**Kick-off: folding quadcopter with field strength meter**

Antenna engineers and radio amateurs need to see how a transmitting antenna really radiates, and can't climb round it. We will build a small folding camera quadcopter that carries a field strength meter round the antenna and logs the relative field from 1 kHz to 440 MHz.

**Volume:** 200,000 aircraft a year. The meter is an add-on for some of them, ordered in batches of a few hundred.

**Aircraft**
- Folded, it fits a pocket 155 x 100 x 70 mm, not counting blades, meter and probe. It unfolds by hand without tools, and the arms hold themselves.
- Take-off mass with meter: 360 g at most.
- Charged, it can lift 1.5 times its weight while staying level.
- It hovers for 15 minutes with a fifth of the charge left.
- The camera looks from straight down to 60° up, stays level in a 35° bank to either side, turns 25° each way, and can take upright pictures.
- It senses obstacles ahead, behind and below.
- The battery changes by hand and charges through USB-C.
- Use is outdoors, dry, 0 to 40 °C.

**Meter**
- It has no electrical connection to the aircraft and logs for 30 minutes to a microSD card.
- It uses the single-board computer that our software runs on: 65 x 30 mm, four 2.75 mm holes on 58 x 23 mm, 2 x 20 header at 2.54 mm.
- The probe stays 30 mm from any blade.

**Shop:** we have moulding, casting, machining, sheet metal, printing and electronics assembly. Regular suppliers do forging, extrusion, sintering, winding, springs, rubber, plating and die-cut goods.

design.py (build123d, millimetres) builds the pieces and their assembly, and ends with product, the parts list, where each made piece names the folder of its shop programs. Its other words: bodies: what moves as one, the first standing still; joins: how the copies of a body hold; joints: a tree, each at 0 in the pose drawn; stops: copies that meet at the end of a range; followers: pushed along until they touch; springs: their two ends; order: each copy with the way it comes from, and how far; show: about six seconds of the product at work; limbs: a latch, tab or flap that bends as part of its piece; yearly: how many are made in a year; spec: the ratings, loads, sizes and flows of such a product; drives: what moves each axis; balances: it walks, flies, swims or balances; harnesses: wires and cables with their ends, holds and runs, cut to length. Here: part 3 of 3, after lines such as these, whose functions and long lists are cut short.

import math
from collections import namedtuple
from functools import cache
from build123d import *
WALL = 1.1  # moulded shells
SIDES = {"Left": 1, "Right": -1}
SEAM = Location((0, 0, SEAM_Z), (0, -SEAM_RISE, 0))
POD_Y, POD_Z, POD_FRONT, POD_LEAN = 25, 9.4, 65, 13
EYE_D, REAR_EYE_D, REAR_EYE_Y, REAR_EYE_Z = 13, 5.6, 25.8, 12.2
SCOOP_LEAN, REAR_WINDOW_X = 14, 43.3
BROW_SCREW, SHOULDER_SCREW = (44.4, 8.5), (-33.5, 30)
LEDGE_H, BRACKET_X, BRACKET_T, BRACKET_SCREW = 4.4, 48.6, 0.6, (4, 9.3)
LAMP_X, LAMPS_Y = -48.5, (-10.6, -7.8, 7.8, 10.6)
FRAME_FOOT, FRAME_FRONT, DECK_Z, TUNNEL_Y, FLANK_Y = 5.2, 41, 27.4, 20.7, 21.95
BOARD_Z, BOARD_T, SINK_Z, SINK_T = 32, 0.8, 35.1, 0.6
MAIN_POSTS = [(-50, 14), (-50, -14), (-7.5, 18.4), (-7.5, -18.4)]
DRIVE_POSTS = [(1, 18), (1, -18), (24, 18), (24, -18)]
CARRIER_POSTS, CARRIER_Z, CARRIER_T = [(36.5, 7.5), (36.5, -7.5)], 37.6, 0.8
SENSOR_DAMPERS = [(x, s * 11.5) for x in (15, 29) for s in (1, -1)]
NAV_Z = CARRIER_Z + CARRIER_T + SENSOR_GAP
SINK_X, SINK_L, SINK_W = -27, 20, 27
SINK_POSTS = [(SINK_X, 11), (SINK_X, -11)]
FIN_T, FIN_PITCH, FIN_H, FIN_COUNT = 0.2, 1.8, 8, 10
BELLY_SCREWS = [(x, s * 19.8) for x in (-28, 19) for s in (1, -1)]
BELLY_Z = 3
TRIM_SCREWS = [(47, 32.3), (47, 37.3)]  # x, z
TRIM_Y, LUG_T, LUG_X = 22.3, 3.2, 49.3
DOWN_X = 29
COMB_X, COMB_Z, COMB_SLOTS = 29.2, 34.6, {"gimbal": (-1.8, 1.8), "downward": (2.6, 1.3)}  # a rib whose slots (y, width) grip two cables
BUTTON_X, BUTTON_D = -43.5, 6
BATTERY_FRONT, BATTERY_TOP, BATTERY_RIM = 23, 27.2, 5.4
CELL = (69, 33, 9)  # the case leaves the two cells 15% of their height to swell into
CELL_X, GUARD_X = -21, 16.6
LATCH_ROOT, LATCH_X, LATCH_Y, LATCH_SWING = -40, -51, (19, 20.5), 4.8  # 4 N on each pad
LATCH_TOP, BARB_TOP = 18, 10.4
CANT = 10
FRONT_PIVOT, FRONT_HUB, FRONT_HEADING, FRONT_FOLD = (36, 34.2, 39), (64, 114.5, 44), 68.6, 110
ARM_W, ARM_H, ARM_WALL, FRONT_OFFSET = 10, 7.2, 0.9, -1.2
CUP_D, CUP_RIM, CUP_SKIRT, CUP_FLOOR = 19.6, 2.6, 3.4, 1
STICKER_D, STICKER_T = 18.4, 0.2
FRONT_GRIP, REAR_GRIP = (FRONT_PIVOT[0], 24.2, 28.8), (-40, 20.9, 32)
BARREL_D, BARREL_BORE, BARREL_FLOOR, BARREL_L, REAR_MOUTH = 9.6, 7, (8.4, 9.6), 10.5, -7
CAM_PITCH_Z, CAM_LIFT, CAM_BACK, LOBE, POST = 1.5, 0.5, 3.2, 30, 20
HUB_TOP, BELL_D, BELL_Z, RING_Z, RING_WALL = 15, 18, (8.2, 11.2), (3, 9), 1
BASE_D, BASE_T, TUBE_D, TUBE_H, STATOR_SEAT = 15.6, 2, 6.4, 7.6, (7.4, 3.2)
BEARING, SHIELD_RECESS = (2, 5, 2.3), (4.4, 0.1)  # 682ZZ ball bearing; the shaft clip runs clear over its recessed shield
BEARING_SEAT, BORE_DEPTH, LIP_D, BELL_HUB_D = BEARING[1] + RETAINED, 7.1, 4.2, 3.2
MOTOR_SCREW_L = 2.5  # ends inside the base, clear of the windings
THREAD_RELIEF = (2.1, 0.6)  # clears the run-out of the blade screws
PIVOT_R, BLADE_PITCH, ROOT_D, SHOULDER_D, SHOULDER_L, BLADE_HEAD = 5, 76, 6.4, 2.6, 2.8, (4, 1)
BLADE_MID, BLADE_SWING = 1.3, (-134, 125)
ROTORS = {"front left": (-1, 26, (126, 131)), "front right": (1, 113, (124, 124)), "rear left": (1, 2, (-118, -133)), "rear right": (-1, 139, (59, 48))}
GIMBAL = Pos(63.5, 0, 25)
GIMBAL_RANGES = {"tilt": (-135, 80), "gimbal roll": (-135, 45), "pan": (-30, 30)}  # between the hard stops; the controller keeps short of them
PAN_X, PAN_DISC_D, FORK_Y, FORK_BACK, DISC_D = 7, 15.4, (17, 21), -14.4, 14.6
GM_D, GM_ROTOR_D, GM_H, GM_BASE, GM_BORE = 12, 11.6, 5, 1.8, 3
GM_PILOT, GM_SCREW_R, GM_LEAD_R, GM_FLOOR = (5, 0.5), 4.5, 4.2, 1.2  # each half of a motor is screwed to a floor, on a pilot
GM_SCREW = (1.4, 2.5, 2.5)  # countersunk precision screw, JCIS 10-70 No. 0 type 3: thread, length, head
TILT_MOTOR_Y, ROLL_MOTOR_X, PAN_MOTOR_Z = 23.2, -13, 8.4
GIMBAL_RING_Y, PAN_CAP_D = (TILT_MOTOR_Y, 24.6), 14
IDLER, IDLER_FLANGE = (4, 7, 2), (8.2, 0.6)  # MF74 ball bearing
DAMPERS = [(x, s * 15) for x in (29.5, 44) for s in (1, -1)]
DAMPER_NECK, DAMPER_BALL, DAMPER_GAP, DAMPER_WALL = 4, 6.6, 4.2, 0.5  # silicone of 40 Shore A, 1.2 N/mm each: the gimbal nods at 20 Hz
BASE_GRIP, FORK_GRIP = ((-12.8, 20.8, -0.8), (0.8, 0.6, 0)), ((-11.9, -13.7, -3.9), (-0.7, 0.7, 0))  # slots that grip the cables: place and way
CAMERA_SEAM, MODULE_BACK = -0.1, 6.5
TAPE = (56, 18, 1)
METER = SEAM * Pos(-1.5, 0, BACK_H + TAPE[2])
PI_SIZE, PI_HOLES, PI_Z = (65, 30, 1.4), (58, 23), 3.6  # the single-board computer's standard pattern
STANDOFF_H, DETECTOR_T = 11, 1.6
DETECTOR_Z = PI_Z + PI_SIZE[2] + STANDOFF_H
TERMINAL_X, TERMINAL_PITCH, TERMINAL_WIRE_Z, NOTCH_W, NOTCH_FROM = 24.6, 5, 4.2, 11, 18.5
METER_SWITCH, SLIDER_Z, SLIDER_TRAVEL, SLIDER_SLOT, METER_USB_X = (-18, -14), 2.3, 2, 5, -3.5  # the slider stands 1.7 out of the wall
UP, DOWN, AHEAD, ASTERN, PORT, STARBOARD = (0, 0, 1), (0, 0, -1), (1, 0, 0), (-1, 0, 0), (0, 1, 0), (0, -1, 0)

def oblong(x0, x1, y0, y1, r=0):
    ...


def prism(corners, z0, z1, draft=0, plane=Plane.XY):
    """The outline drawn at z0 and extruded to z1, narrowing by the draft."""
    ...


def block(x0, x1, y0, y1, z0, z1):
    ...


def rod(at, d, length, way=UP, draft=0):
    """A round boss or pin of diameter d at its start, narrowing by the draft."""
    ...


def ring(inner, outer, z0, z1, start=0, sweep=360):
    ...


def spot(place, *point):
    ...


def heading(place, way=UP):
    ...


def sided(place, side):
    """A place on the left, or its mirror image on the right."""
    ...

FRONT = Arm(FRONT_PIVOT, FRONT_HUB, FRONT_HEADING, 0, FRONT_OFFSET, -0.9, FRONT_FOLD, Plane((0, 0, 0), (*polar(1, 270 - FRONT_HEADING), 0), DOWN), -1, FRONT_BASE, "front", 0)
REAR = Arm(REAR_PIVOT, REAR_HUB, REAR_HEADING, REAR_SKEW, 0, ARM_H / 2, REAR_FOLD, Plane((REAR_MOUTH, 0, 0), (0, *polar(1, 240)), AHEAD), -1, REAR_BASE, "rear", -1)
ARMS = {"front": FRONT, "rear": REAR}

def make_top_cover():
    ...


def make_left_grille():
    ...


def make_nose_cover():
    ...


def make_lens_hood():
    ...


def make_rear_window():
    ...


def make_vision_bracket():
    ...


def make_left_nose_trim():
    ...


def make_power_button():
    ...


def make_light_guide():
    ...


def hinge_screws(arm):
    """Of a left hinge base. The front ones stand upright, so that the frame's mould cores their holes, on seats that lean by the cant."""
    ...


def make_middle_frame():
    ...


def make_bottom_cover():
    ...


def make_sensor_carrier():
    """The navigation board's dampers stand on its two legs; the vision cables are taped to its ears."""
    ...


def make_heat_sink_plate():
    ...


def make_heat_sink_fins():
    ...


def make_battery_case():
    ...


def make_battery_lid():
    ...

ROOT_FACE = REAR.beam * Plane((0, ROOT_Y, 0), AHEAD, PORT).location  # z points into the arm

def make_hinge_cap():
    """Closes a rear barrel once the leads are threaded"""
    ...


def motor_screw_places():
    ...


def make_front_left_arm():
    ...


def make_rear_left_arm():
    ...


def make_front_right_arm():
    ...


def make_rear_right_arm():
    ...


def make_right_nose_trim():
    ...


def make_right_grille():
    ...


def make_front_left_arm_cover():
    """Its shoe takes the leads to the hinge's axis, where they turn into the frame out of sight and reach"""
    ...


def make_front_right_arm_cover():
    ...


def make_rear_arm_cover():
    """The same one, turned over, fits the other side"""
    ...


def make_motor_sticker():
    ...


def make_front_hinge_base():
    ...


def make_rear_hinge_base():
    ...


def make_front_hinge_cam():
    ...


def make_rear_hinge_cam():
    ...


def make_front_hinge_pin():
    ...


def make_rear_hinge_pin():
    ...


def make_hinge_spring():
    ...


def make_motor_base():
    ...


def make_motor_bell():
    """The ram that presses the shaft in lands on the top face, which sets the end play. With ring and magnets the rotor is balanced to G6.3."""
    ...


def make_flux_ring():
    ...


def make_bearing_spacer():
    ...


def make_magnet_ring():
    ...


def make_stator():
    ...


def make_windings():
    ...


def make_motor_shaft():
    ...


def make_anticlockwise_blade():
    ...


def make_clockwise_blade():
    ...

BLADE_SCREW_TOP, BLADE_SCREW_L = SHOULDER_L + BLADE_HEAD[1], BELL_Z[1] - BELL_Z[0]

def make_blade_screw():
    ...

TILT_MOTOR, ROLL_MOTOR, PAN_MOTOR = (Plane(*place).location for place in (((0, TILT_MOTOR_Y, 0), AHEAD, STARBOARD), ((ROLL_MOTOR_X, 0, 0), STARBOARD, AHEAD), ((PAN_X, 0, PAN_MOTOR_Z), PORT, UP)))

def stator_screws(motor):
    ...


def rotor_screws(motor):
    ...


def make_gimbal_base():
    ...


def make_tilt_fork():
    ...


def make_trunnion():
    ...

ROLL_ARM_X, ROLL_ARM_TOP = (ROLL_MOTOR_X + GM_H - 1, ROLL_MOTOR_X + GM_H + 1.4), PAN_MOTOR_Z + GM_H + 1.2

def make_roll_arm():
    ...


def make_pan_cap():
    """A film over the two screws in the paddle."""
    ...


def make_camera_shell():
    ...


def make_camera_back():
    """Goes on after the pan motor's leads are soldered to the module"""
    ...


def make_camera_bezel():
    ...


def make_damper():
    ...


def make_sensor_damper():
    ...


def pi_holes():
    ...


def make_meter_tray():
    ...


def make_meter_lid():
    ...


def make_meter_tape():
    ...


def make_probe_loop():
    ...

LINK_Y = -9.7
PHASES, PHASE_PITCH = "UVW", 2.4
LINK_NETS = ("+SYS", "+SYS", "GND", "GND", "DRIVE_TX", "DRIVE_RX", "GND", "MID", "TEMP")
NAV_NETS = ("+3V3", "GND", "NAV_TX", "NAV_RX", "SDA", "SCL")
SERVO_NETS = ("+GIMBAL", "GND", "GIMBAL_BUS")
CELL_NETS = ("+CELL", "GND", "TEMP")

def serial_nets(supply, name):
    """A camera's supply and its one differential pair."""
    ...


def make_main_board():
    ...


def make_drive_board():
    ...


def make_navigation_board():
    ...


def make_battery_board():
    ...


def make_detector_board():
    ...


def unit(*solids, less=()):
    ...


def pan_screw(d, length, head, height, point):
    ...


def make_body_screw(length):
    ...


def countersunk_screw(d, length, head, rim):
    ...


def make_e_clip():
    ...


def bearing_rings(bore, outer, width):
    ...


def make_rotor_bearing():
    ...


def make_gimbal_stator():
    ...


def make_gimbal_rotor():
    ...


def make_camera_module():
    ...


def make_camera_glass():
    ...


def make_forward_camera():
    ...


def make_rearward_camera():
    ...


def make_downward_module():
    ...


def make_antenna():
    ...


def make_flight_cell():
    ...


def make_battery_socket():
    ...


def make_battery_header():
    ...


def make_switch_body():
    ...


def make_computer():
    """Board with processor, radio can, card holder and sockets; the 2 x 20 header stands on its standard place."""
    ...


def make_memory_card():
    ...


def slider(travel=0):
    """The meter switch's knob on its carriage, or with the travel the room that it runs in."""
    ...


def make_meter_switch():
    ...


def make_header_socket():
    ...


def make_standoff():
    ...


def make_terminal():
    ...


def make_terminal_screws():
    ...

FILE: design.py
# ---------------------------------------------------------------- places

class Limb:
    """One of the four arms in the product, with the places of all that it carries."""

    def __init__(self, number, name):
        end, side = name.split()
        self.n, self.name, self.end, self.arm, self.side = number, name, end, ARMS[end], SIDES[side.title()]
        self.hand, self.angle, self.swings = ROTORS[name]
        arm, here = self.arm, lambda place: sided(self.arm.place * place, self.side)
        self.place, self.beam, self.hinge, self.cam, self.motor = map(here, (Location(), arm.beam, arm.hinge, arm.cam, arm.motor))
        self.underside = here(arm.beam * arm.underside)
        self.cover = self.beam if arm is FRONT else self.underside * (Location() if self.side > 0 else Location((0, 0, ARM_WALL), (180, 0, 0)))
        self.cap = self.place * Rot(0 if self.side > 0 else 180, 0, 0)
        self.sticker = here(arm.beam * arm.underside * Pos(arm.cup.X, arm.cup.Y, -STICKER_T))
        middle = arm.neck - 11.3
        self.antenna = here(arm.beam * Location((middle, arm.offset + 0.9, arm.roof(middle) - ARM_WALL), (0, -arm.roof_rise, 0)))
        self.rotor = Pos(self.motor.position) * Rot(-self.side * CANT, 0, 0) * Rot(0, 0, self.angle)
        self.pivots = [self.rotor * Rot(0, 0, 180 * k) * Pos(PIVOT_R, 0, BELL_Z[1]) for k in (0, 1)]
        self.blades = [pivot * Rot(0, 0, swing) for pivot, swing in zip(self.pivots, self.swings)]
        self.hinge_screws = [sided(screw, self.side) for screw in hinge_screws(arm)]
        self.motor_screws = [self.motor * Pos(*at, -CUP_FLOOR) * Rot(180, 0, 0) for at in motor_screw_places()]
        self.bearings = [self.motor * Pos(0, 0, z) for z in (BORE_DEPTH - BEARING[2], 0)]


LIMBS = [Limb(k + 1, name) for k, name in enumerate(ROTORS)]
OVER = Rot(180, 0, 0)
GIMBAL_MOTORS = [GIMBAL * motor for motor in (TILT_MOTOR, ROLL_MOTOR, PAN_MOTOR)]
IDLER_PLACE = GIMBAL * Plane((0, -GIMBAL_RING_Y[1] - IDLER_FLANGE[1], 0), z_dir=STARBOARD).location
BRACKET = SEAM * Plane.YZ.offset(BRACKET_X).location
BOARD_TOP = BOARD_Z + BOARD_T
CHIP_H = 1.2
METER_CELL, METER_CELL_AT = (31.5, 20, 6), (-6, -1.5, 9.4)
BODY_SCREWS = {
    "hinge": [place for limb in LIMBS[2:] for place in limb.hinge_screws],
    "drive": [Pos(*at, BOARD_TOP) for at in DRIVE_POSTS],
    "main": [Pos(*at, BOARD_TOP) for at in MAIN_POSTS],
    "sink": [Pos(*at, SINK_Z + SINK_T) for at in SINK_POSTS],
    "carrier": [Pos(*at, CARRIER_Z + CARRIER_T) for at in CARRIER_POSTS],
    "bracket": [BRACKET * Pos(side * BRACKET_SCREW[0], BRACKET_SCREW[1]) * OVER for side in (1, -1)],
    "shoulder": [SEAM * Pos(SHOULDER_SCREW[0], side * SHOULDER_SCREW[1], -WALL) * OVER for side in (1, -1)],
    "trim": [Plane((x, side * (TRIM_Y + 1), z), z_dir=(0, side, 0)).location for side in (1, -1) for x, z in TRIM_SCREWS],
}
LONG_SCREWS = [SEAM * Pos(BROW_SCREW[0], side * BROW_SCREW[1], LEDGE_H - 1) * OVER for side in (1, -1)] + [Pos(*at, BELLY_Z) * OVER for at in BELLY_SCREWS]
LONG_SCREWS += [place for limb in LIMBS[:2] for place in limb.hinge_screws]

if __name__ == "__main__":
    rear_cover, hinge_cap, sticker, antenna = make_rear_arm_cover(), make_hinge_cap(), make_motor_sticker(), make_antenna()
    front_base, front_cam, front_pin, hinge_spring = make_front_hinge_base(), make_front_hinge_cam(), make_front_hinge_pin(), make_hinge_spring()
    rear_base, rear_cam, rear_pin = make_rear_hinge_base(), make_rear_hinge_cam(), make_rear_hinge_pin()
    motor_base, bell, flux_ring, spacer, shaft = make_motor_base(), make_motor_bell(), make_flux_ring(), make_bearing_spacer(), make_motor_shaft()
    stator, windings, magnets, clip = make_stator(), make_windings(), make_magnet_ring(), make_e_clip()
    (bearing_outer, bearing_inner), (idler_outer, idler_inner) = make_rotor_bearing(), bearing_rings(*IDLER)
    left_blade, right_blade, blade_screw = make_anticlockwise_blade(), make_clockwise_blade(), make_blade_screw()
    gimbal_stator, gimbal_rotor, gimbal_screw = make_gimbal_stator(), make_gimbal_rotor(), countersunk_screw(*GM_SCREW, 0)
    gimbal_damper, sensor_damper = make_damper(), make_sensor_damper()
    hood, rear_window, forward_camera, rearward_camera = make_lens_hood(), make_rear_window(), make_forward_camera(), make_rearward_camera()
    cell, standoff, sunk_screw, board_screw = make_flight_cell(), make_standoff(), countersunk_screw(2.5, 8, 4.7, 0.35), pan_screw(2.5, 5, 5, 2.1, 0.3)
    body_screw, long_screw, motor_screw = make_body_screw(4), make_body_screw(6), pan_screw(1.6, MOTOR_SCREW_L, 3.2, 1.3, 0.2)

    assembly = Compound(children=[
        make_middle_frame(),  # Middle frame-1
        SEAM * make_top_cover(),  # Top cover-1
        SEAM * make_nose_cover(),  # Nose cover-1
        make_bottom_cover(),  # Bottom cover-1
        make_left_nose_trim(),  # Left nose trim-1
        make_right_nose_trim(),  # Right nose trim-1
        SEAM * make_left_grille(),  # Left grille-1
        SEAM * make_right_grille(),  # Right grille-1
        Pos(BUTTON_X, 0, BOARD_TOP + 7.5) * make_power_button(),  # Power button-1
        SEAM * Pos(LAMP_X, 0, 12.35) * make_light_guide(),  # Light guide-1
        BRACKET * make_vision_bracket(),  # Vision bracket-1
        *[SEAM * Pos(POD_FRONT, side * POD_Y, POD_Z) * hood for side in (1, -1)],  # Lens hood
        *[SEAM * Pos(REAR_WINDOW_X, side * REAR_EYE_Y, REAR_EYE_Z) * rear_window for side in (1, -1)],  # Rear window
        *[SEAM * Pos(BRACKET_X + BRACKET_T, side * POD_Y, POD_Z) * forward_camera for side in (1, -1)],  # Forward camera
        *[SEAM * Pos(BRACKET_X, side * REAR_EYE_Y, REAR_EYE_Z) * rearward_camera for side in (1, -1)],  # Rearward camera
        Pos(DOWN_X, 0, BELLY_Z + WALL) * make_downward_module(),  # Downward sensor-1
        Pos(0, 0, BOARD_Z) * make_main_board(),  # Main board-1
        Pos(SINK_X, 0, BOARD_TOP) * unit(block(-6, 6, -6, 6, 0, CHIP_H)),  # Processor-1
        Pos(SINK_X, 0, BOARD_TOP + CHIP_H) * unit(block(-6, 6, -6, 6, 0, SINK_Z - BOARD_TOP - CHIP_H)),  # Thermal pad-1
        Pos(SINK_X, 0, SINK_Z) * make_heat_sink_plate(),  # Heat sink plate-1
        Pos(SINK_X + SINK_L / 2, -FIN_PITCH * (FIN_COUNT - 1) / 2, SINK_Z + SINK_T) * Rot(0, 0, 90) * make_heat_sink_fins(),  # Heat sink fins-1
        Pos(BUTTON_X, 0, BOARD_TOP) * make_switch_body(),  # Power switch-1
        Pos(BUTTON_X, 0, BOARD_TOP) * unit(rod((0, 0, 2.7), 3.5, 6.8)),  # Power switch stem-1
        Pos(0, 0, BOARD_Z) * make_drive_board(),  # Drive board-1
        make_battery_header(),  # Battery header-1
        Pos(0, 0, CARRIER_Z) * make_sensor_carrier(),  # Sensor carrier-1
        *[Pos(*at, CARRIER_Z + CARRIER_T) * sensor_damper for at in SENSOR_DAMPERS],  # Sensor damper
        Pos(0, 0, NAV_Z) * make_navigation_board(),  # Navigation board-1
        make_battery_case(),  # Battery case-1
        make_battery_lid(),  # Battery lid-1
        *[Pos(CELL_X, 0, BATTERY_RIM + k * CELL[2]) * cell for k in (0, 1)],  # Flight cell
        Plane.YZ.offset(GUARD_X).location * make_battery_board(),  # Battery board-1
        make_battery_socket(),  # Battery socket-1
        LIMBS[0].place * make_front_left_arm(),  # Front left arm-1
        LIMBS[1].place * make_front_right_arm(),  # Front right arm-1
        LIMBS[2].place * make_rear_left_arm(),  # Rear left arm-1
        LIMBS[3].place * make_rear_right_arm(),  # Rear right arm-1
        LIMBS[0].cover * make_front_left_arm_cover(),  # Front left arm cover-1
        LIMBS[1].cover * make_front_right_arm_cover(),  # Front right arm cover-1
        *[limb.cap * ROOT_FACE * hinge_cap for limb in LIMBS[2:]],  # Hinge cap
        *[limb.cover * rear_cover for limb in LIMBS[2:]],  # Rear arm cover
        *[limb.sticker * sticker for limb in LIMBS],  # Motor sticker
        *[limb.antenna * antenna for limb in LIMBS],  # Link antenna
        *[limb.hinge * front_base for limb in LIMBS[:2]],  # Front hinge base
        *[limb.hinge * rear_base for limb in LIMBS[2:]],  # Rear hinge base
        *[limb.cam * front_cam for limb in LIMBS[:2]],  # Front hinge cam
        *[limb.cam * rear_cam for limb in LIMBS[2:]],  # Rear hinge cam
        *[limb.hinge * front_pin for limb in LIMBS[:2]],  # Front hinge pin
        *[limb.hinge * rear_pin for limb in LIMBS[2:]],  # Rear hinge pin
        *[limb.hinge * Pos(0, 0, CAM_BACK) * hinge_spring for limb in LIMBS],  # Hinge spring
        *[limb.motor * motor_base for limb in LIMBS],  # Motor base
        *[limb.motor * stator for limb in LIMBS],  # Motor stator
        *[limb.motor * windings for limb in LIMBS],  # Motor windings
        *[place * bearing_outer for limb in LIMBS for place in limb.bearings],  # Bearing outer ring

        *[place * bearing_inner for limb in LIMBS for place in limb.bearings],  # Bearing inner ring
        *[limb.motor * Pos(0, 0, BEARING[2]) * spacer for limb in LIMBS],  # Bearing spacer
        *[limb.rotor * bell for limb in LIMBS],  # Motor bell
        *[limb.rotor * Pos(0, 0, RING_Z[0]) * flux_ring for limb in LIMBS],  # Flux ring
        *[limb.rotor * magnets for limb in LIMBS],  # Rotor magnets
        *[limb.rotor * shaft for limb in LIMBS],  # Motor shaft
        *[limb.rotor * Pos(0, 0, -0.42) * clip for limb in LIMBS],  # Shaft clip
        *[place * motor_screw for limb in LIMBS for place in limb.motor_screws],  # Motor screw
        *[place * left_blade for limb in LIMBS if limb.hand > 0 for place in limb.blades],  # Anticlockwise blade
        *[place * right_blade for limb in LIMBS if limb.hand < 0 for place in limb.blades],  # Clockwise blade
        *[place * blade_screw for limb in LIMBS for place in limb.pivots],  # Blade screw
        GIMBAL * make_gimbal_base(),  # Gimbal base-1
        *[Pos(*at, DECK_Z - DAMPER_GAP) * gimbal_damper for at in DAMPERS],  # Damper
        GIMBAL * make_tilt_fork(),  # Tilt fork-1
        IDLER_PLACE * make_trunnion(),  # Trunnion-1
        IDLER_PLACE * unit(Pos(0, 0, -IDLER[2]) * idler_outer, ring(IDLER[1], IDLER_FLANGE[0], -IDLER_FLANGE[1], 0)),  # Idler outer ring-1
        IDLER_PLACE * Pos(0, 0, -IDLER[2]) * idler_inner,  # Idler inner ring-1
        GIMBAL * make_roll_arm(),  # Roll arm-1
        *[place * gimbal_stator for place in GIMBAL_MOTORS],  # Gimbal stator
        *[place * gimbal_rotor for place in GIMBAL_MOTORS],  # Gimbal rotor
        *[place * gimbal_screw for motor in GIMBAL_MOTORS for place in stator_screws(motor) + rotor_screws(motor)],  # Gimbal screw
        GIMBAL * Pos(PAN_X, 0, ROLL_ARM_TOP) * make_pan_cap(),  # Pan cap-1
        GIMBAL * make_camera_shell(),  # Camera shell-1
        GIMBAL * make_camera_back(),  # Camera back-1
        GIMBAL * make_camera_bezel(),  # Camera bezel-1
        GIMBAL * make_camera_module(),  # Camera module-1
        GIMBAL * make_camera_glass(),  # Camera glass-1
        METER * Pos(-4, 0, -TAPE[2]) * make_meter_tape(),  # Meter tape-1
        METER * make_meter_tray(),  # Meter tray-1
        METER * make_meter_lid(),  # Meter lid-1
        METER * Pos(0, 0, PI_Z) * make_computer(),  # Computer-1
        METER * Pos(0, 0, PI_Z) * make_memory_card(),  # Memory card-1
        METER * Pos(*METER_SWITCH, DETECTOR_Z + DETECTOR_T) * make_meter_switch(),  # Meter switch-1
        METER * Pos(*METER_SWITCH, DETECTOR_Z + DETECTOR_T) * unit(slider()),  # Meter switch slider-1
        METER * Pos(0, 0, PI_Z) * make_header_socket(),  # Header socket-1
        *[METER * Pos(*at, PI_Z + PI_SIZE[2]) * standoff for at in pi_holes()],  # Standoff
        METER * Pos(0, 0, DETECTOR_Z) * make_detector_board(),  # Detector board-1
        METER * Pos(METER_CELL_AT) * unit(prism(oblong(-METER_CELL[1] / 2, METER_CELL[1] / 2, 0, METER_CELL[2], 1), -METER_CELL[0] / 2, METER_CELL[0] / 2, plane=Plane.YZ)),  # Meter cell-1
        METER * Pos(METER_CELL_AT) * unit(block(-10, 10, -6, 6, METER_CELL[2], DETECTOR_Z - METER_CELL_AT[2])),  # Cell tape-1
        METER * Pos(TERMINAL_X, 0, DETECTOR_Z + DETECTOR_T) * make_terminal(),  # Terminal block-1
        METER * Pos(TERMINAL_X, 0, DETECTOR_Z + DETECTOR_T) * make_terminal_screws(),  # Terminal screws-1
        make_probe_loop(),  # Probe loop-1
        *[METER * Pos(*at) * OVER * sunk_screw for at in pi_holes()],  # Tray screw
        *[METER * Pos(*at, DETECTOR_Z + DETECTOR_T) * board_screw for at in pi_holes()],  # Detector screw
        *[place * body_screw for places in BODY_SCREWS.values() for place in places],  # Body screw
        *[place * long_screw for place in LONG_SCREWS],  # Cover screw
    ])


# ---------------------------------------------------------------- the product

GREY, DARK, BLUE, WHITE = "#cfcac2 plastic", "#2a2a2c plastic", "#7fcdea plastic", "#f3f0ea plastic"
GIMBAL_PAINT = "#4a4a4d paint"


def made(material, finish, *names, **more):
    return {name: {"folder": name.lower().replace(" ", "_"), "material": material, "finish": finish, **more} for name in names}


def bought(what, material, finish, grams, **more):
    return {"bought": what, "material": material, "finish": finish, "grams": grams, **more}


def thread(male, d, pitch, start, end):
    return {"male": male, "d": d, "pitch": pitch, "from": start, "to": end}


def motor_threads(z):
    return [thread(False, GM_SCREW[0], 0.3, (x, 0, z), (x, 0, z + GM_BASE)) for x in (GM_SCREW_R, -GM_SCREW_R)]


def terminal_threads(male):
    return [thread(male, 2.5, 0.45, (0, y, 6), (0, y, 7.4)) for y in (TERMINAL_PITCH / 2, -TERMINAL_PITCH / 2)]


ROTOR_MOTOR = "frameless brushless motor 1404, 9 slots 12 poles, 1800 KV, 7.4 V 3.5 A"
GIMBAL_MOTOR = "brushless gimbal motor 12 x 5, hollow shaft, preloaded bearings, Hall sensors and driver, 7.4 V 0.3 A"
TACT_SWITCH = "tall-stem push switch for surface mounting, 6 mm square, 9.5 high, 1.6 N"
TERMINAL = "two-way screw terminal for a board, 5 mm pitch, 300 V 10 A"
SLIDE_SWITCH = "right-angle slide switch OS102011MA1QN1 with detent, 4 mm knob, 2 mm travel"
pieces = {
    **made("PC-ABS", GREY, "Middle frame", "Top cover", "Nose cover", "Bottom cover", "Left nose trim", "Right nose trim", "Power button"),
    **made("PC-ABS", DARK, "Left grille", "Right grille", "Lens hood"),
    **made("PC-ABS", "#3c3c3f plastic", "Camera shell", "Camera back", "Camera bezel"),
    **made("PC-ABS V0", GREY, "Battery case", "Battery lid"),
    **made("PC", "clear", "Light guide"),
    **made("PC", "#1c1c20 plastic", "Rear window"),
    **made("PA6-GF30", GREY, "Front left arm", "Front right arm", "Rear left arm", "Rear right arm", "Front left arm cover", "Front right arm cover", "Rear arm cover", "Hinge cap"),
    **made("PA6-GF30", BLUE, "Anticlockwise blade", "Clockwise blade"),
    **made("PET", GREY, "Motor sticker"),
    **made("PET", "#4a4a4d plastic", "Pan cap"),
    **made("aluminium 5052-H32", "aluminium", "Vision bracket", "Heat sink plate", "Sensor carrier"),
    **made("aluminium 1050-H14", "aluminium", "Heat sink fins"),
    **made("FR4", "green", "Main board", "Drive board", "Navigation board", "Battery board", "Detector board"),
    **made("stainless steel 420", "stainless steel", "Front hinge base", "Rear hinge base", "Front hinge cam", "Rear hinge cam"),
    **made("stainless steel 304", "stainless steel", "Front hinge pin", "Rear hinge pin", set=True),
    **made("spring steel", "spring steel", "Hinge spring"),
    **made("aluminium 6061-T6", "aluminium", "Motor base", threads=[thread(False, 1.6, 0.35, (*at, 0), (*at, BASE_T)) for at in motor_screw_places()]),
    **made("aluminium 6061-T6", "aluminium", "Motor bell", threads=[thread(False, 2, 0.4, (x, 0, BELL_Z[1] - THREAD_RELIEF[1]), (x, 0, BELL_Z[0])) for x in (PIVOT_R, -PIVOT_R)]),
    **made("mild steel S235", "nickel", "Flux ring"),
    **made("aluminium 6061-T6", "aluminium", "Bearing spacer"),
    **made("PA6", "black plastic", "Trunnion"),  # it is also the bush of the gimbal cable
    **made("bolt steel 23MnB4", "blackened steel", "Blade screw", threads=[thread(True, 2, 0.4, (0, 0, 0), (0, 0, -BLADE_SCREW_L))]),
    **made("aluminium A380", GIMBAL_PAINT, "Gimbal base", "Tilt fork", "Roll arm"),
    **made("silicone", "black rubber", "Damper", "Sensor damper"),
    **made("PETG", WHITE, "Meter tray", "Meter lid"),
    **made("foam", "grey foam", "Meter tape"),
    **made("copper", "#d8321e paint", "Probe loop"),  # magnet wire, which is enamelled before it is bent
    "Forward camera": bought("wide-angle vision camera module 8 x 8 x 15, 3.3 V 0.15 W", "glass and plastic", "black glass", 0.9),
    "Rearward camera": bought("vision camera module 5.4 x 5.4 x 4.3, 3.3 V 0.15 W", "glass and plastic", "black glass", 0.3),
    "Downward sensor": bought("downward stereo camera and infrared range module, 3.3 V 0.4 W", "glass and plastic", "black plastic", 1.5),
    "Processor": bought("flight and video processor with its working memory, BGA 12 x 12, 2.5 W", "silicon in epoxy", "black plastic", 0.4),
    "Thermal pad": bought("soft thermal pad 12 x 12 x 1.5", "silicone", "#7fc4dc rubber", 0.5),  # squeezed to 1.1, so that it presses at every tolerance
    "Power switch": bought(TACT_SWITCH, "pa6", "black plastic", 0.25),
    "Power switch stem": bought(TACT_SWITCH, "pom", "grey plastic", 0.09),
    "Battery header": bought("battery blade connector, male, 10 ways, 2 mm pitch, 7 A a blade", "brass in nylon", "black plastic", 1.4),
    "Battery socket": bought("battery blade connector, female, 10 ways, 2 mm pitch, 7 A a blade", "phosphor bronze in nylon", "black plastic", 0.9),
    "Flight cell": bought("lithium pouch cell 903369, 3.69 V, 2.453 Ah, with tabs", "cell in aluminium foil", "aluminium", 33),
    "Link antenna": bought("film antenna 22 x 1.8, 2.4 and 5.8 GHz, self-adhesive", "polyimide", "black plastic", 0.03),
    "Motor stator": bought(ROTOR_MOTOR, "silicon steel", "dark grey steel", 2.1),
    "Motor windings": bought(ROTOR_MOTOR, "copper", "copper", 1.4),
    "Rotor magnets": bought("motor rotor magnet ring 16 x 14.4 x 4.4, 12 poles, arcs of N45SH", "neodymium", "nickel", 1.2),
    "Bearing outer ring": bought("shielded ball bearing 682ZZ, 2 x 5 x 2.3", "bearing steel", "steel", 0.11),
    "Bearing inner ring": bought("shielded ball bearing 682ZZ, 2 x 5 x 2.3", "bearing steel", "steel", 0.08),
    "Motor shaft": bought("ground shaft 2 x 12.5 with clip groove and knurled end, hardened", "stainless steel 420", "steel", 0.27),
    "Shaft clip": {"bought": "DIN6799 1.5"},
    "Motor screw": {"bought": f"ISO7045 M1.6x{MOTOR_SCREW_L}"},
    "Idler outer ring": bought("flanged ball bearing MF74, 4 x 7 x 2", "bearing steel", "steel", 0.13),
    "Idler inner ring": bought("flanged ball bearing MF74, 4 x 7 x 2", "bearing steel", "steel", 0.1),
    "Gimbal stator": bought(GIMBAL_MOTOR, "aluminium, steel and copper", "black anodised", 1.2, threads=motor_threads(0)),
    "Gimbal rotor": bought(GIMBAL_MOTOR, "steel and neodymium", "black anodised", 0.9, threads=motor_threads(GM_H - GM_BASE)),
    "Gimbal screw": bought("countersunk precision screw JCIS 10-70 M1.4 x 2.5, head 2.5, with locking patch", "blackened steel", "blackened steel", 0.03, threads=[thread(True, GM_SCREW[0], 0.3, (0, 0, -0.5), (0, 0, -GM_SCREW[1]))]),
    "Camera module": bought("camera module 1/1.3 inch, f/1.7, with inertial sensor and coaxial video link, 7.4 V 1.5 W", "glass and plastic", "black plastic", 5),
    "Camera glass": bought("cover glass 16 x 17 x 0.5", "glass", "clear", 0.3),
    "Computer": bought("single-board computer 65 x 30 with wireless, header and card holder, 5 V 1 W", "circuit board", "green", 10.75),
    "Memory card": bought("microSD card", "epoxy", "black plastic", 0.25),
    "Meter switch": bought(SLIDE_SWITCH, "steel and nylon", "nickel", 0.5),
    "Meter switch slider": bought(SLIDE_SWITCH, "pom", "black plastic", 0.1),
    "Header socket": bought("40-way socket strip in two rows, 2.54 mm pitch", "pbt", "black plastic", 3),
    "Standoff": bought("hexagon standoff M2.5 x 11, female-female, 5 across flats, aluminium", "aluminium", "aluminium", 0.5, threads=[thread(False, 2.5, 0.45, (0, 0, 0), (0, 0, STANDOFF_H))]),
    "Meter cell": bought("lithium polymer pouch cell 602030, 3.7 V, 300 mAh, with protection board, thermistor and leads", "foil pouch, lithium polymer", "silver foil", 7.2),
    "Cell tape": bought("double-sided foam tape 20 x 12 x 0.6", "foam", "white foam", 0.05),
    "Terminal block": bought(TERMINAL, "pa66", "#5fae58 plastic", 1.3, threads=terminal_threads(False)),
    "Terminal screws": bought(TERMINAL, "zinc steel", "zinc steel", 0.4, threads=terminal_threads(True)),
    "Tray screw": bought("countersunk screw ISO 7046 M2.5 x 8", "zinc steel", "zinc steel", 0.3, threads=[thread(True, 2.5, 0.45, (0, 0, -1.5), (0, 0, -8))]),
    "Detector screw": {"bought": "ISO7045 M2.5x5"},
    "Body screw": {"bought": "TAPPING 1.4x4"},
    "Cover screw": {"bought": "TAPPING 1.4x6"},
}


def copies(name, first, count):
    return [f"{name}-{k}" for k in range(first, first + count)]


def screws(kind):
    kinds = list(BODY_SCREWS)
    return copies("Body screw", 1 + sum(len(BODY_SCREWS[k]) for k in kinds[:kinds.index(kind)]), len(BODY_SCREWS[kind]))


def put(names, way=None, travel=15):
    step = {"put": [names] if isinstance(names, str) else names}
    return step if way is None else {**step, "from": way, "travel": travel}


def group(name, *steps):
    return {"group": name, "steps": list(steps)}


def hinge(name, on, moves, at, axis, **more):
    return {"name": name, "type": "hinge", "on": on, "moves": moves, "at": at, "axis": axis, **more}


def stowed(limb):
    """Rotor and blades as the user lays them before folding that arm."""
    if limb.end == "front":
        return {f"{limb.name} rotor": (limb.side * FRONT_HEADING - limb.angle - limb.swings[0] + 90) % 180 - 90}
    return {f"{limb.name} rotor": (90 - 94 * limb.side) - limb.angle, f"{limb.name} blade 1": 60 - limb.swings[0], f"{limb.name} blade 2": -60 - limb.swings[1]}


SEAM_UP, SEAM_DOWN, SEAM_AHEAD, SEAM_ASTERN = (heading(SEAM, way) for way in (UP, DOWN, AHEAD, ASTERN))
bodies = {
    "frame": ["Middle frame-1"],
    "tilt fork": ["Tilt fork-1", "Gimbal rotor-1", "Gimbal stator-2", "Trunnion-1", "Idler inner ring-1", *copies("Gimbal screw", 3, 4)],
    "roll arm": ["Roll arm-1", "Gimbal rotor-2", "Gimbal rotor-3", "Pan cap-1", *copies("Gimbal screw", 7, 2), *copies("Gimbal screw", 11, 2)],
    "camera": ["Camera shell-1", "Camera back-1", "Camera bezel-1", "Camera module-1", "Camera glass-1", "Gimbal stator-3", *copies("Gimbal screw", 9, 2)],
    "battery": ["Battery case-1", "Battery lid-1", "Flight cell-1", "Flight cell-2", "Battery board-1", "Battery socket-1"],
    "button": ["Power button-1", "Power switch stem-1"],
    "slider": ["Meter switch slider-1"],
}
joints = [
    hinge("tilt", "frame", "tilt fork", GIMBAL.position, STARBOARD, range=GIMBAL_RANGES["tilt"]),
    hinge("gimbal roll", "tilt fork", "roll arm", GIMBAL.position, AHEAD, range=GIMBAL_RANGES["gimbal roll"]),
    hinge("pan", "roll arm", "camera", spot(GIMBAL, PAN_X, 0, PAN_MOTOR_Z), UP, range=GIMBAL_RANGES["pan"]),
    {"name": "battery", "type": "slide", "on": "frame", "moves": "battery", "at": [CELL_X, 0, 16], "axis": ASTERN, "range": [0, 85], "comes_out": True,
     "after": {"left latch": LATCH_SWING, "right latch": LATCH_SWING}, "holds_by": ["Battery case-1", "Middle frame-1"]},
    {"name": "power", "type": "slide", "on": "frame", "moves": "button", "at": [BUTTON_X, 0, BOARD_TOP + 9.5], "axis": DOWN, "range": [0, 0.25], "holds_by": ["Power switch-1", "Power switch stem-1"]},
    {"name": "meter switch", "type": "slide", "on": "frame", "moves": "slider", "at": spot(METER, *METER_SWITCH, DETECTOR_Z + DETECTOR_T + SLIDER_Z), "axis": SEAM_AHEAD, "range": [0, SLIDER_TRAVEL],
     "holds_by": ["Meter switch-1", "Meter switch slider-1"]},
]
latches = [{"name": f"{name.lower()} latch", "of": "Battery case-1", "box": [[-61, min(side * 18.6, side * 23), 5], [LATCH_ROOT - 0.5, max(side * 18.6, side * 23), LATCH_TOP + 0.4]],
            "at": [LATCH_ROOT - 0.5, side * sum(LATCH_Y) / 2, 9], "axis": [0, 0, side], "range": [0, LATCH_SWING]} for name, side in SIDES.items()]
stops = [{"joint": "battery", "at": 0, "between": ["Battery case-1", "Middle frame-1"]}]
for (joint, ends), pair in zip(GIMBAL_RANGES.items(), (["Tilt fork-1", "Gimbal base-1"], ["Roll arm-1", "Tilt fork-1"], ["Camera shell-1", "Roll arm-1"])):
    stops += [{"joint": joint, "at": end, "between": pair} for end in ends]
drives = [{"joint": joint, "by": [f"Gimbal stator-{k}", f"Gimbal rotor-{k}"], "rated": 0.002, "peak": 0.005, "speed": 100} for k, joint in enumerate(("tilt", "gimbal roll", "pan"), 1)]
joins = [[f"{a}-1", f"{b}-1", how] for a, b, how in (
    ("Left grille", "Top cover", "glue"), ("Right grille", "Top cover", "glue"), ("Light guide", "Top cover", "glue"), ("Power button", "Power switch stem", "glue"),
    ("Downward sensor", "Bottom cover", "glue"), ("Processor", "Main board", "solder"), ("Power switch", "Main board", "solder"), ("Thermal pad", "Heat sink plate", "glue"),
    ("Heat sink fins", "Heat sink plate", "glue"), ("Battery header", "Drive board", "solder"), ("Battery socket", "Battery board", "solder"), ("Battery lid", "Battery case", "weld"),
    ("Camera back", "Camera shell", "glue"), ("Pan cap", "Roll arm", "glue"), ("Idler outer ring", "Gimbal base", "glue"), ("Idler inner ring", "Trunnion", "glue"),
    ("Trunnion", "Tilt fork", "glue"), ("Camera module", "Camera shell", "glue"), ("Camera bezel", "Camera shell", "glue"), ("Camera glass", "Camera bezel", "glue"),
    ("Meter tape", "Top cover", "glue"), ("Meter tray", "Meter tape", "glue"), ("Meter lid", "Meter tray", "snap"), ("Header socket", "Detector board", "solder"),
    ("Terminal block", "Detector board", "solder"), ("Cell tape", "Detector board", "glue"), ("Meter cell", "Cell tape", "glue"), ("Flight cell", "Battery lid", "glue"),
    ("Meter switch", "Detector board", "solder"), ("Memory card", "Computer", "press"))]
joins.append(["Flight cell-2", "Flight cell-1", "glue"])
for k in (1, 2):
    joins += [[f"Lens hood-{k}", "Nose cover-1", "glue"], [f"Rear window-{k}", "Top cover-1", "glue"], [f"Forward camera-{k}", "Vision bracket-1", "glue"],
              [f"Rearward camera-{k}", "Vision bracket-1", "glue"], [f"Flight cell-{k}", "Battery board-1", "solder"]]
followers, springs = [], []
order = [
    put("Middle frame-1"),
    group("camera", put("Camera shell-1"), put(["Gimbal stator-3", "Gimbal rotor-3"], UP), put(copies("Gimbal screw", 9, 2), DOWN, 25), put("Camera module-1", AHEAD),
          put("Camera bezel-1", AHEAD), put("Camera glass-1", AHEAD), put("Camera back-1", ASTERN)),
    group("roll arm", put("Roll arm-1"), put(["Gimbal stator-2", "Gimbal rotor-2"], ASTERN), put(copies("Gimbal screw", 7, 2), AHEAD), put("@camera", DOWN, 25),
          put(copies("Gimbal screw", 11, 2), UP), put("Pan cap-1", UP)),
    group("gimbal", put("Tilt fork-1"), put(["Gimbal stator-1", "Gimbal rotor-1"], PORT), put(copies("Gimbal screw", 3, 2), STARBOARD, 45), put("@roll arm", AHEAD, 25),
          put(copies("Gimbal screw", 5, 2), ASTERN), {"put": ["Gimbal base-1"], "path": [[0, 1, 0], [-30, 0, 0]]}, put(copies("Gimbal screw", 1, 2), PORT),
          put(["Idler outer ring-1", "Idler inner ring-1"], STARBOARD), put("Trunnion-1", STARBOARD), put(copies("Damper", 1, 4), DOWN)),
    put("@gimbal", DOWN, 40),
    put("Left nose trim-1", PORT), put(screws("trim")[:2], PORT), put("Right nose trim-1", STARBOARD), put(screws("trim")[2:], STARBOARD),
]
stow = {joint: value for limb in LIMBS for joint, value in stowed(limb).items()}

for limb in LIMBS:
    name, n, of_pair = limb.name, limb.n, 2 - limb.n % 2
    arm, cover = f"{name.capitalize()} arm-1", f"{name.capitalize()} arm cover-1" if limb.end == "front" else f"Rear arm cover-{of_pair}"
    base, pin, cam = (f"{limb.end.title()} hinge {piece}-{of_pair}" for piece in ("base", "pin", "cam"))
    spring, motor, core, coils, bell_copy, shaft_copy = (f"{piece}-{n}" for piece in ("Hinge spring", "Motor base", "Motor stator", "Motor windings", "Motor bell", "Motor shaft"))
    caps = [f"Hinge cap-{of_pair}"] if limb.end == "rear" else []
    base_screws = (screws("hinge") if caps else copies("Cover screw", 7, 6))[3 * of_pair - 3:3 * of_pair]
    outer, inner, pivots = (copies(piece, 2 * n - 1, 2) for piece in ("Bearing outer ring", "Bearing inner ring", "Blade screw"))
    blades = copies("Anticlockwise blade" if limb.hand > 0 else "Clockwise blade", 1 if limb.end == "front" else 3, 2)
    motor_screws = copies("Motor screw", 3 * n - 2, 3)
    up, inward = heading(limb.motor), heading(limb.hinge)
    bodies[f"{name} arm"] = [arm, cover, *caps, spring, motor, core, coils, f"Motor sticker-{n}", f"Link antenna-{n}", f"Bearing spacer-{n}", *outer, *motor_screws]
    bodies[f"{name} cam"] = [cam]
    bodies[f"{name} rotor"] = [bell_copy, shaft_copy, f"Flux ring-{n}", f"Rotor magnets-{n}", f"Shaft clip-{n}", *inner, *pivots]
    joints += [
        hinge(f"{name} fold", "frame", f"{name} arm", limb.hinge.position, inward * (limb.arm.sense * limb.side), range=[0, limb.arm.fold], holds_by=[cam, base],
              after={joint: value for joint, value in stow.items() if name.split()[1] in joint}, lifted=limb.end == "rear"),
        {"name": f"{name} cam", "type": "slide", "on": f"{name} arm", "moves": f"{name} cam", "at": spot(limb.hinge, 0, 0, CAM_BACK), "axis": inward, "range": [0, CAM_LIFT]},
        hinge(f"{name} rotor", f"{name} arm", f"{name} rotor", limb.motor.position, up),
    ]
    for k, (blade, place, swing) in enumerate(zip(blades, limb.pivots, limb.swings), 1):
        bodies[f"{name} blade {k}"] = [blade]
        joints.append(hinge(f"{name} blade {k}", f"{name} rotor", f"{name} blade {k}", place.position, up, range=sorted(limb.hand * end - swing for end in BLADE_SWING),
                            after={f"{name} blade {3 - k}": -limb.swings[2 - k]}, holds_by="load"))  # the spin throws the blades out
    stops += [{"joint": f"{name} fold", "at": at, "between": [arm, base]} for at in (0, limb.arm.fold)]
    followers.append({"joint": f"{name} cam", "between": [cam, base], "toward": -1})
    springs.append({"copy": spring, "from": [f"{name} cam", spot(limb.hinge, 0, 0, CAM_BACK)], "to": [f"{name} arm", spot(limb.hinge, 0, 0, BARREL_FLOOR[0])]})
    drives.append({"joint": f"{name} rotor", "by": [core, f"Rotor magnets-{n}"], "rated": 0.012, "peak": 0.0175, "speed": 55000})  # 1.55 N of thrust each, twice the weight in all
    joins += [*([copy, arm, "glue"] for copy in (cover, *caps)), [f"Motor sticker-{n}", arm, "glue"], [f"Link antenna-{n}", arm, "glue"], [pin, base, "stake"], [core, motor, "glue"], [shaft_copy, bell_copy, "press"],
              [f"Flux ring-{n}", bell_copy, "glue"], [f"Rotor magnets-{n}", f"Flux ring-{n}", "glue"], *([copy, motor, "glue"] for copy in outer)]
    joins += [[copy, bell_copy, "glue"] for copy in pivots] + [[copy, motor, "glue"] for copy in motor_screws]  # thread locker
    joins += [[copy, shaft_copy, "press"] for copy in inner]  # a push fit between the bell's hub and the clip
    order += [
        group(f"{name} bell", put(bell_copy), put(shaft_copy, up), put(f"Flux ring-{n}", -up), put(f"Rotor magnets-{n}", -up)),
        group(f"{name} motor", put(motor), put([outer[0], inner[0]], -up), put(f"Bearing spacer-{n}", -up), put([outer[1], inner[1]], -up), put([core, coils], up),
              put(f"@{name} bell", up), put(f"Shaft clip-{n}", heading(limb.rotor, ASTERN))),
        group(f"{name} arm", put(arm), put(pin, inward, 20), put(spring, -inward), put(cam, -inward), put(base, -inward), put(f"@{name} motor", up), put(motor_screws, -up),
              put(f"Link antenna-{n}", -up), put(cover, -up), *(put(cap, inward) for cap in caps), put(f"Motor sticker-{n}", -up)),
        put(f"@{name} arm", -inward if limb.end == "front" else inward, 30),
        put(base_screws, heading(limb.hinge_screws[0]), 25),
    ]

order += [
    group("drive board", put("Drive board-1"), put("Battery header-1", DOWN)),
    put("@drive board", UP, 35), put(screws("drive"), UP),
    group("main board", put("Main board-1"), put("Processor-1", UP), put(["Power switch-1", "Power switch stem-1"], UP), put("Power button-1", UP)),
    put("@main board", UP, 25), put(screws("main"), UP),
    group("heat sink", put("Heat sink plate-1"), put("Heat sink fins-1", UP), put("Thermal pad-1", DOWN)),
    put("@heat sink", UP), put(screws("sink"), UP),
    group("navigation", put("Sensor carrier-1"), put(copies("Sensor damper", 1, 4), DOWN), put("Navigation board-1", UP)),
    put("@navigation", UP, 20), put(screws("carrier"), UP),
    group("vision", put("Vision bracket-1"), put(copies("Forward camera", 1, 2), SEAM_AHEAD), put(copies("Rearward camera", 1, 2), SEAM_ASTERN)),
    group("nose", put("Nose cover-1"), put(copies("Lens hood", 1, 2), SEAM_AHEAD), put("@vision", SEAM_ASTERN, 25), put(screws("bracket"), SEAM_ASTERN)),
    put("@nose", SEAM_UP, 25),
    group("top cover", put("Top cover-1"), put(["Left grille-1", "Right grille-1"], SEAM_UP), put(copies("Rear window", 1, 2), SEAM_AHEAD), put("Light guide-1", SEAM_DOWN)),
    put("@top cover", SEAM_UP, 30), put(screws("shoulder") + copies("Cover screw", 1, 2), SEAM_DOWN, 45),
    group("belly", put("Bottom cover-1"), put("Downward sensor-1", UP, 20)),
    put("@belly", DOWN, 25), put(copies("Cover screw", 3, 4), DOWN),
]
for limb in LIMBS:
    order += [put(bodies[f"{limb.name} blade {k}"], heading(limb.motor)) for k in (1, 2)] + [put(copies("Blade screw", 2 * limb.n - 1, 2), heading(limb.motor))]
order += [
    group("battery board", put("Battery board-1"), put("Battery socket-1", AHEAD)),
    group("cells", put("Flight cell-1"), put("Flight cell-2", UP), put("@battery board", AHEAD)),  # the tabs come through the slots and are soldered from the front
    group("battery", put("Battery lid-1"), put("@cells", UP), put("Battery case-1", UP, 25)),
    put("@battery", ASTERN, 90),
    group("detector", put("Detector board-1"), put("Header socket-1", SEAM_DOWN), put(["Terminal block-1", "Terminal screws-1"], SEAM_UP),
          put(["Meter switch-1", "Meter switch slider-1"], SEAM_UP), put("Cell tape-1", SEAM_DOWN), put("Meter cell-1", SEAM_DOWN)),
    group("meter", put("Meter tray-1"), put("Computer-1", SEAM_UP, 30), put(copies("Tray screw", 1, 4), SEAM_DOWN), put(copies("Standoff", 1, 4), SEAM_UP, 30),
          put("@detector", SEAM_UP, 30), put(copies("Detector screw", 1, 4), SEAM_UP), put("Meter lid-1", SEAM_UP), put("Memory card-1", SEAM_ASTERN, 20), put("Meter tape-1", SEAM_DOWN)),
    put("@meter", SEAM_UP, 20),
    put("Probe loop-1", SEAM_AHEAD, 14),
]

# Supply rails
#   +BATT  7.38 V from the two cells through the battery board's protection, gauge and 20 A fuse, 6 A in hover and 15 A at the most: rotor bridges, which limit their own current
#   +SYS  the same behind the drive board's 2 A fuse: charger, and the power key's transistor, which feeds +MAIN for the converters
#   +GIMBAL  +MAIN behind a 750 mA fuse: gimbal motors and camera
#   CORE  1.0 V, 2.5 A, and +1V8, from the main board's converters: processor and its memory
#   +3V3  0.8 A, from the main board's converter: radios, flash, card, vision cameras, downward sensor, navigation board
#   +CELL  3.7 V, 0.4 A, from the meter's own cell through its slide switch: 5 V booster for the computer, 3.3 V for the detector
# Loads
#   Rotor motors, 2 A in hover and 3.5 A at the peak: bridges U1 to U4 of the drive board, by the three wires in each arm; link antennas: J11 to J14 of the main board, by the coaxial lead beside them
#   Tilt motor, roll motor and camera: J7, the last two through the trunnion, with the video on J9; pan motor: from the camera. Each of these motors has its driver and Hall sensors in it
#   Vision cameras: J5 and J6; downward sensor: J8; navigation board: J4. There is no brake, fan or wired stop: a stick command stops the rotors
# The drive board reads the pack's gauge and its voltage, and sends both to the processor for the lamps, the warning and the landing on a low battery
FINE = "AWG32 PTFE flex"
COLOURS = {"+": "red", "G": "black"}


def lead(on, place, at, out, row=PORT, pitch=0.7, by="lead"):
    return {"on": on, "by": by, "at": spot(place, *at), "out": heading(place, out), "row": heading(place, row), "pitch": pitch}


def socket(board, ref, **more):
    return {"board": f"{board} board-1", "ref": ref, **more}


def grip(by, at, along, **more):
    return {"by": by, "at": at, "along": along, **more}


def wires(nets, start, end, amps, size=FINE, first=1):
    supply = lambda net: net[0] == "+" or net == "GND"
    return [[net, f"{start}.{first + k}", f"{end}.{k + 1}", f"{size} {COLOURS[net[0]] if supply(net) else 'grey'}", amps if supply(net) else 0.01] for k, net in enumerate(nets)]


def camera_cable(nets, start, end, amps, first=1):
    cores = [[net, str(first + k), str(k + 1), colour, amps if k < 2 else 0.01] for k, (net, colour) in enumerate(zip(nets, ("red", "black", "white", "green")))]
    return {"kind": "4x0.035 screened twisted-pair cable", "d": 1.4, "from": start, "to": end, "cores": cores}


def arm_harness(limb):
    """The leads cross a front hinge in the shoe under its barrel, and a rear one through its pin."""
    arm, n, s, copy = limb.arm, limb.n, limb.side, f"{limb.name.capitalize()} arm-1"
    way = lambda *points: [(x, s * y, z) for x, y, z in points]
    within = lambda place, *points: [spot(place, *point) for point in way(*points)]
    if arm is FRONT:
        entry, along = way(FRONT_GRIP, (0, -1, 0.2))
        lengths, crossing = (58, 43, 34.5, 30, 72), within(limb.beam, (12, 0, -6.6), (5.5, 0, -11.2), (0, 0, -11.8))
        to_drive, to_main = way((33, 21, 30.4), (28.5, 20.5, 34.5), (24, 21, 38.5), (19.5, 19.8, 38)), way((33, 21, 30.4), (28, 23, 30.5), (20, 24, 30), (-10, 24.5, 31), (-17, 24.5, 34))
    else:
        entry, along = way(REAR_GRIP, AHEAD)
        lengths, crossing = (35, 21, 50, 60, 32), [*within(limb.place, (7.3, 6.5, 0.5), (4.6, 1.2, 0), (1, 0, 0), (-8, 0, 0)), *way((-48, 23.5, 27.5), (-46.5, 21.3, 31))]
        to_drive, to_main = way((-35, 22, 31.4), (-24, 23.5, 30), (-4, 24.5, 33), (3, 22, 39)), way((-35, 22, 31.4), (-29, 24, 33), (-33, 26, 35.5))
    ways = (["motor", "arm"], ["antenna", "arm"], ["arm", *crossing, "frame"], ["frame", *to_drive, "drive"], ["frame", *to_main, "main"])
    return {"name": f"{limb.name.capitalize()} arm", "after": f"Link antenna-{n}",
            "ends": {"motor": lead(f"Motor windings-{n}", limb.motor, (6.8, 0, -1), AHEAD, pitch=1), "antenna": lead(f"Link antenna-{n}", limb.antenna, (7, 0, -0.65), ASTERN),
                     "drive": socket("Drive", f"J{n}", out=UP, after="@drive board"), "main": socket("Main", f"J{10 + n}", exit=(0, s, 0), after="@main board", fitted_in_place=arm is REAR)},
            "holds": {"arm": grip(copy, *within(limb.beam, arm.grip), heading(limb.beam, ASTERN)), "frame": grip("Middle frame-1", entry, along, after=f"@{limb.name} arm")},
            "runs": [[start, length, *rest] for length, (start, *rest) in zip(lengths, ways)],
            "wires": [[f"{phase}{n}", f"drive.{k}", f"motor.{k}", f"AWG26 PTFE flex {colour}", 2] for k, (phase, colour) in enumerate(zip(PHASES, ("black", "grey", "white")), 1)],
            "cables": [{"kind": "coax", "d": 0.64, "from": "main", "to": "antenna"}]}


def vision_harness(k, name, s):
    nets = [serial_nets("+3V3", f"{name.upper()}_{end}") for end in ("FRONT", "REAR")]
    return {"name": f"{name} vision", "after": "@nose",
            "ends": {"main": socket("Main", f"J{4 + k}", keyed="by its length"), "front": lead(f"Forward camera-{k}", SEAM, (BRACKET_X + 0.1, s * POD_Y, POD_Z - 1), ASTERN),
                     "rear": lead(f"Rearward camera-{k}", SEAM, (BRACKET_X - 1.4, s * (REAR_EYE_Y - 2.7), REAR_EYE_Z), (0, -s, 0), UP)},
            "holds": {"tape": {"by": "tape", "on": "Sensor carrier-1", "at": (22, s * 17, CARRIER_Z + CARRIER_T + 1.4), "along": AHEAD}},
            "runs": [["main", 42, (-10, s * 15, 44.5), (2, s * 16.5, 43.5), "tape"], ["tape", 32, (32, s * 17, 45), spot(SEAM, 41, s * 17, 7), spot(SEAM, 45, s * 22, 8), "front"],
                     ["tape", 36, (32, s * 16, 46), spot(SEAM, 43, s * 15, 10), "rear"]],
            "cables": [camera_cable(nets[0], "main", "front", 0.05), camera_cable(nets[1], "main", "rear", 0.05, 5)]}

def at_gimbal(*points):
    return [spot(GIMBAL, *point) for point in points]


def comb(slot):
    return grip("Middle frame-1", (COMB_X, COMB_SLOTS[slot][0], COMB_Z), AHEAD, after="@main board")


def base_grip(side):
    (x, y, z), (dx, dy, _) = BASE_GRIP
    return grip("Gimbal base-1", spot(GIMBAL, x, side * y, z), (dx, side * dy, 0))


harnesses = [
    *map(arm_harness, LIMBS),
    *(vision_harness(k, name, s) for k, (name, s) in enumerate(SIDES.items(), 1)),
    {"name": "Drive link", "after": "@main board", "ends": {"main": socket("Main", "J3"), "drive": socket("Drive", "J6")},
     "runs": [["main", 17, (-3.4, LINK_Y, 43), "drive"]], "wires": wires(LINK_NETS, "main", "drive", 0.6, "AWG30 PTFE")},
    {"name": "Navigation", "after": "@navigation", "ends": {"main": socket("Main", "J4"), "nav": socket("Navigation", "J1")},
     "runs": [["main", 34, (-10, 3, 45), (0, 2, 46), "nav"]], "wires": wires(NAV_NETS, "main", "nav", 0.06, "AWG32 PTFE")},
    {"name": "Downward", "after": "@gimbal",
     "ends": {"main": socket("Main", "J8", after="@main board"), "sensor": lead("Downward sensor-1", Pos(DOWN_X, 0, BELLY_Z + WALL), (1.5, 0, 4), UP, by="JST SH 4")},
     "holds": {"comb": comb("downward")},
     "runs": [["main", 45, (-4, 10, 43), (5, 6, 36.5), (14, 4, 35.5), "comb", 48, (35.5, 2.6, 30), (35, 2, 22), (33, 10, 18), (28, 5, 17), "sensor"]],
     "cables": [camera_cable(serial_nets("+3V3", "DOWN"), "main", "sensor", 0.12)]},
    {"name": "Gimbal", "after": "Trunnion-1",
     "ends": {"main": socket("Main", "J7", after="@main board", fitted_in_place=True), "video": socket("Main", "J9", exit=AHEAD, after="@main board", fitted_in_place=True),
              "tilt": lead("Gimbal stator-1", GIMBAL * TILT_MOTOR, (0, GM_LEAD_R, 0), DOWN, AHEAD, by="solder"),
              "roll": lead("Gimbal stator-2", GIMBAL * ROLL_MOTOR, (0, GM_LEAD_R, 0), DOWN, AHEAD, by="solder"),
              "camera": lead("Camera module-1", GIMBAL, (MODULE_BACK, 0, 0), ASTERN)},
     "holds": {"comb": comb("gimbal"), "left": base_grip(1), "right": base_grip(-1), "fork": grip("Tilt fork-1", spot(GIMBAL, *FORK_GRIP[0]), FORK_GRIP[1])},
     "runs": [["main", 45, (-4, 1, 42.5), (5, -1, 36.5), (14, -1.8, 35.5), "comb"], ["video", 45, (-6, -3.4, 34), (14, -2.8, 35.5), "comb"],
              ["comb", 45, (34, -1, 30), (35, 5, 25.3), (37, 14, 24.6), (42, 19.4, 24.4), "left", 23, *at_gimbal((-9, 26, 2), (-4, 29.5, 4)), "tilt"],
              ["comb", 40, (34, -2, 30), (35, -6, 25.3), (37, -14, 24.6), (42, -19.4, 24.4), "right",
               53, *at_gimbal((-10, -26, 0), (-7, -31, 0), (-2.5, -31, 0), (0, -27, 0), (0, -21, 0), (-0.5, -18.2, -1.6), (-2, -18, -7.5), (-7, -18, -7.5)), "fork"],
              ["fork", 21, *at_gimbal((-17, -9, -4), (-19, -3, -4)), "roll"], ["fork", 45, *at_gimbal((-17, -9, -3), (-18.5, -3, -1), (-13, 0, 0), (-5, 0, 0)), "camera"]],
     "wires": wires(SERVO_NETS, "main", "roll", 0.5) + wires(SERVO_NETS, "roll", "camera", 0.35) + wires(SERVO_NETS, "main", "tilt", 0.15, first=5),
     "cables": [{"kind": "micro coax", "d": 0.31, "from": "video", "to": "camera"}]},
    {"name": "Pan motor", "after": "Camera module-1",
     "ends": {"camera": lead("Camera module-1", GIMBAL, (MODULE_BACK, 4, 3), ASTERN, by="solder", pitch=1.2), "motor": lead("Gimbal stator-3", GIMBAL * PAN_MOTOR, (0, GM_LEAD_R, 0), DOWN, AHEAD)},
     "runs": [["camera", 9, "motor"]], "wires": wires(SERVO_NETS, "camera", "motor", 0.1)},
    {"name": "Meter cell", "after": "Meter cell-1",
     "ends": {"cell": lead("Meter cell-1", METER * Pos(METER_CELL_AT), (METER_CELL[0] / 2, 0, 1.5), AHEAD, pitch=1.2), "board": socket("Detector", "BT1", out=SEAM_DOWN)},
     "runs": [["cell", 11, "board"]], "wires": wires(CELL_NETS, "cell", "board", 0.4, "AWG28 silicone")},
]

folds = {f"{limb.name} fold": limb.arm.fold for limb in LIMBS}
spread = {f"{limb.name} blade {k}": -swing for limb in LIMBS for k, swing in enumerate(limb.swings, 1)}


def spun(turns):
    return {f"{limb.name} rotor": limb.hand * 360 * turns for limb in LIMBS}


product = {
    "name": "Folding quadcopter with field strength meter",
    "yearly": 200000,  # of the aircraft; the meter is an add-on made in small batches, so its case is printed; one number stands for both
    "pieces": pieces, "bodies": bodies, "joins": joins, "joints": joints, "limbs": latches, "stops": stops, "followers": followers, "springs": springs,
    "drives": drives, "harnesses": harnesses, "order": order, "balances": True,
    "spec": {"grams": 295, "volts": 7.38},
    "show": [
        {"move": stow, "seconds": 0.6},
        {"move": folds, "seconds": 1.2},
        {"move": dict.fromkeys(folds, 0), "seconds": 1.2},
        {"move": spread, "seconds": 0.6},
        {"move": {**spun(3), "tilt": -90}, "seconds": 1.2, "steady": True},
        {"move": {**spun(6), "tilt": 30, "pan": 25}, "seconds": 1.2, "steady": True},
        {"move": {**spun(9), "tilt": 0, "pan": 0, "gimbal roll": -90}, "seconds": 1.2, "steady": True},
    ],
}
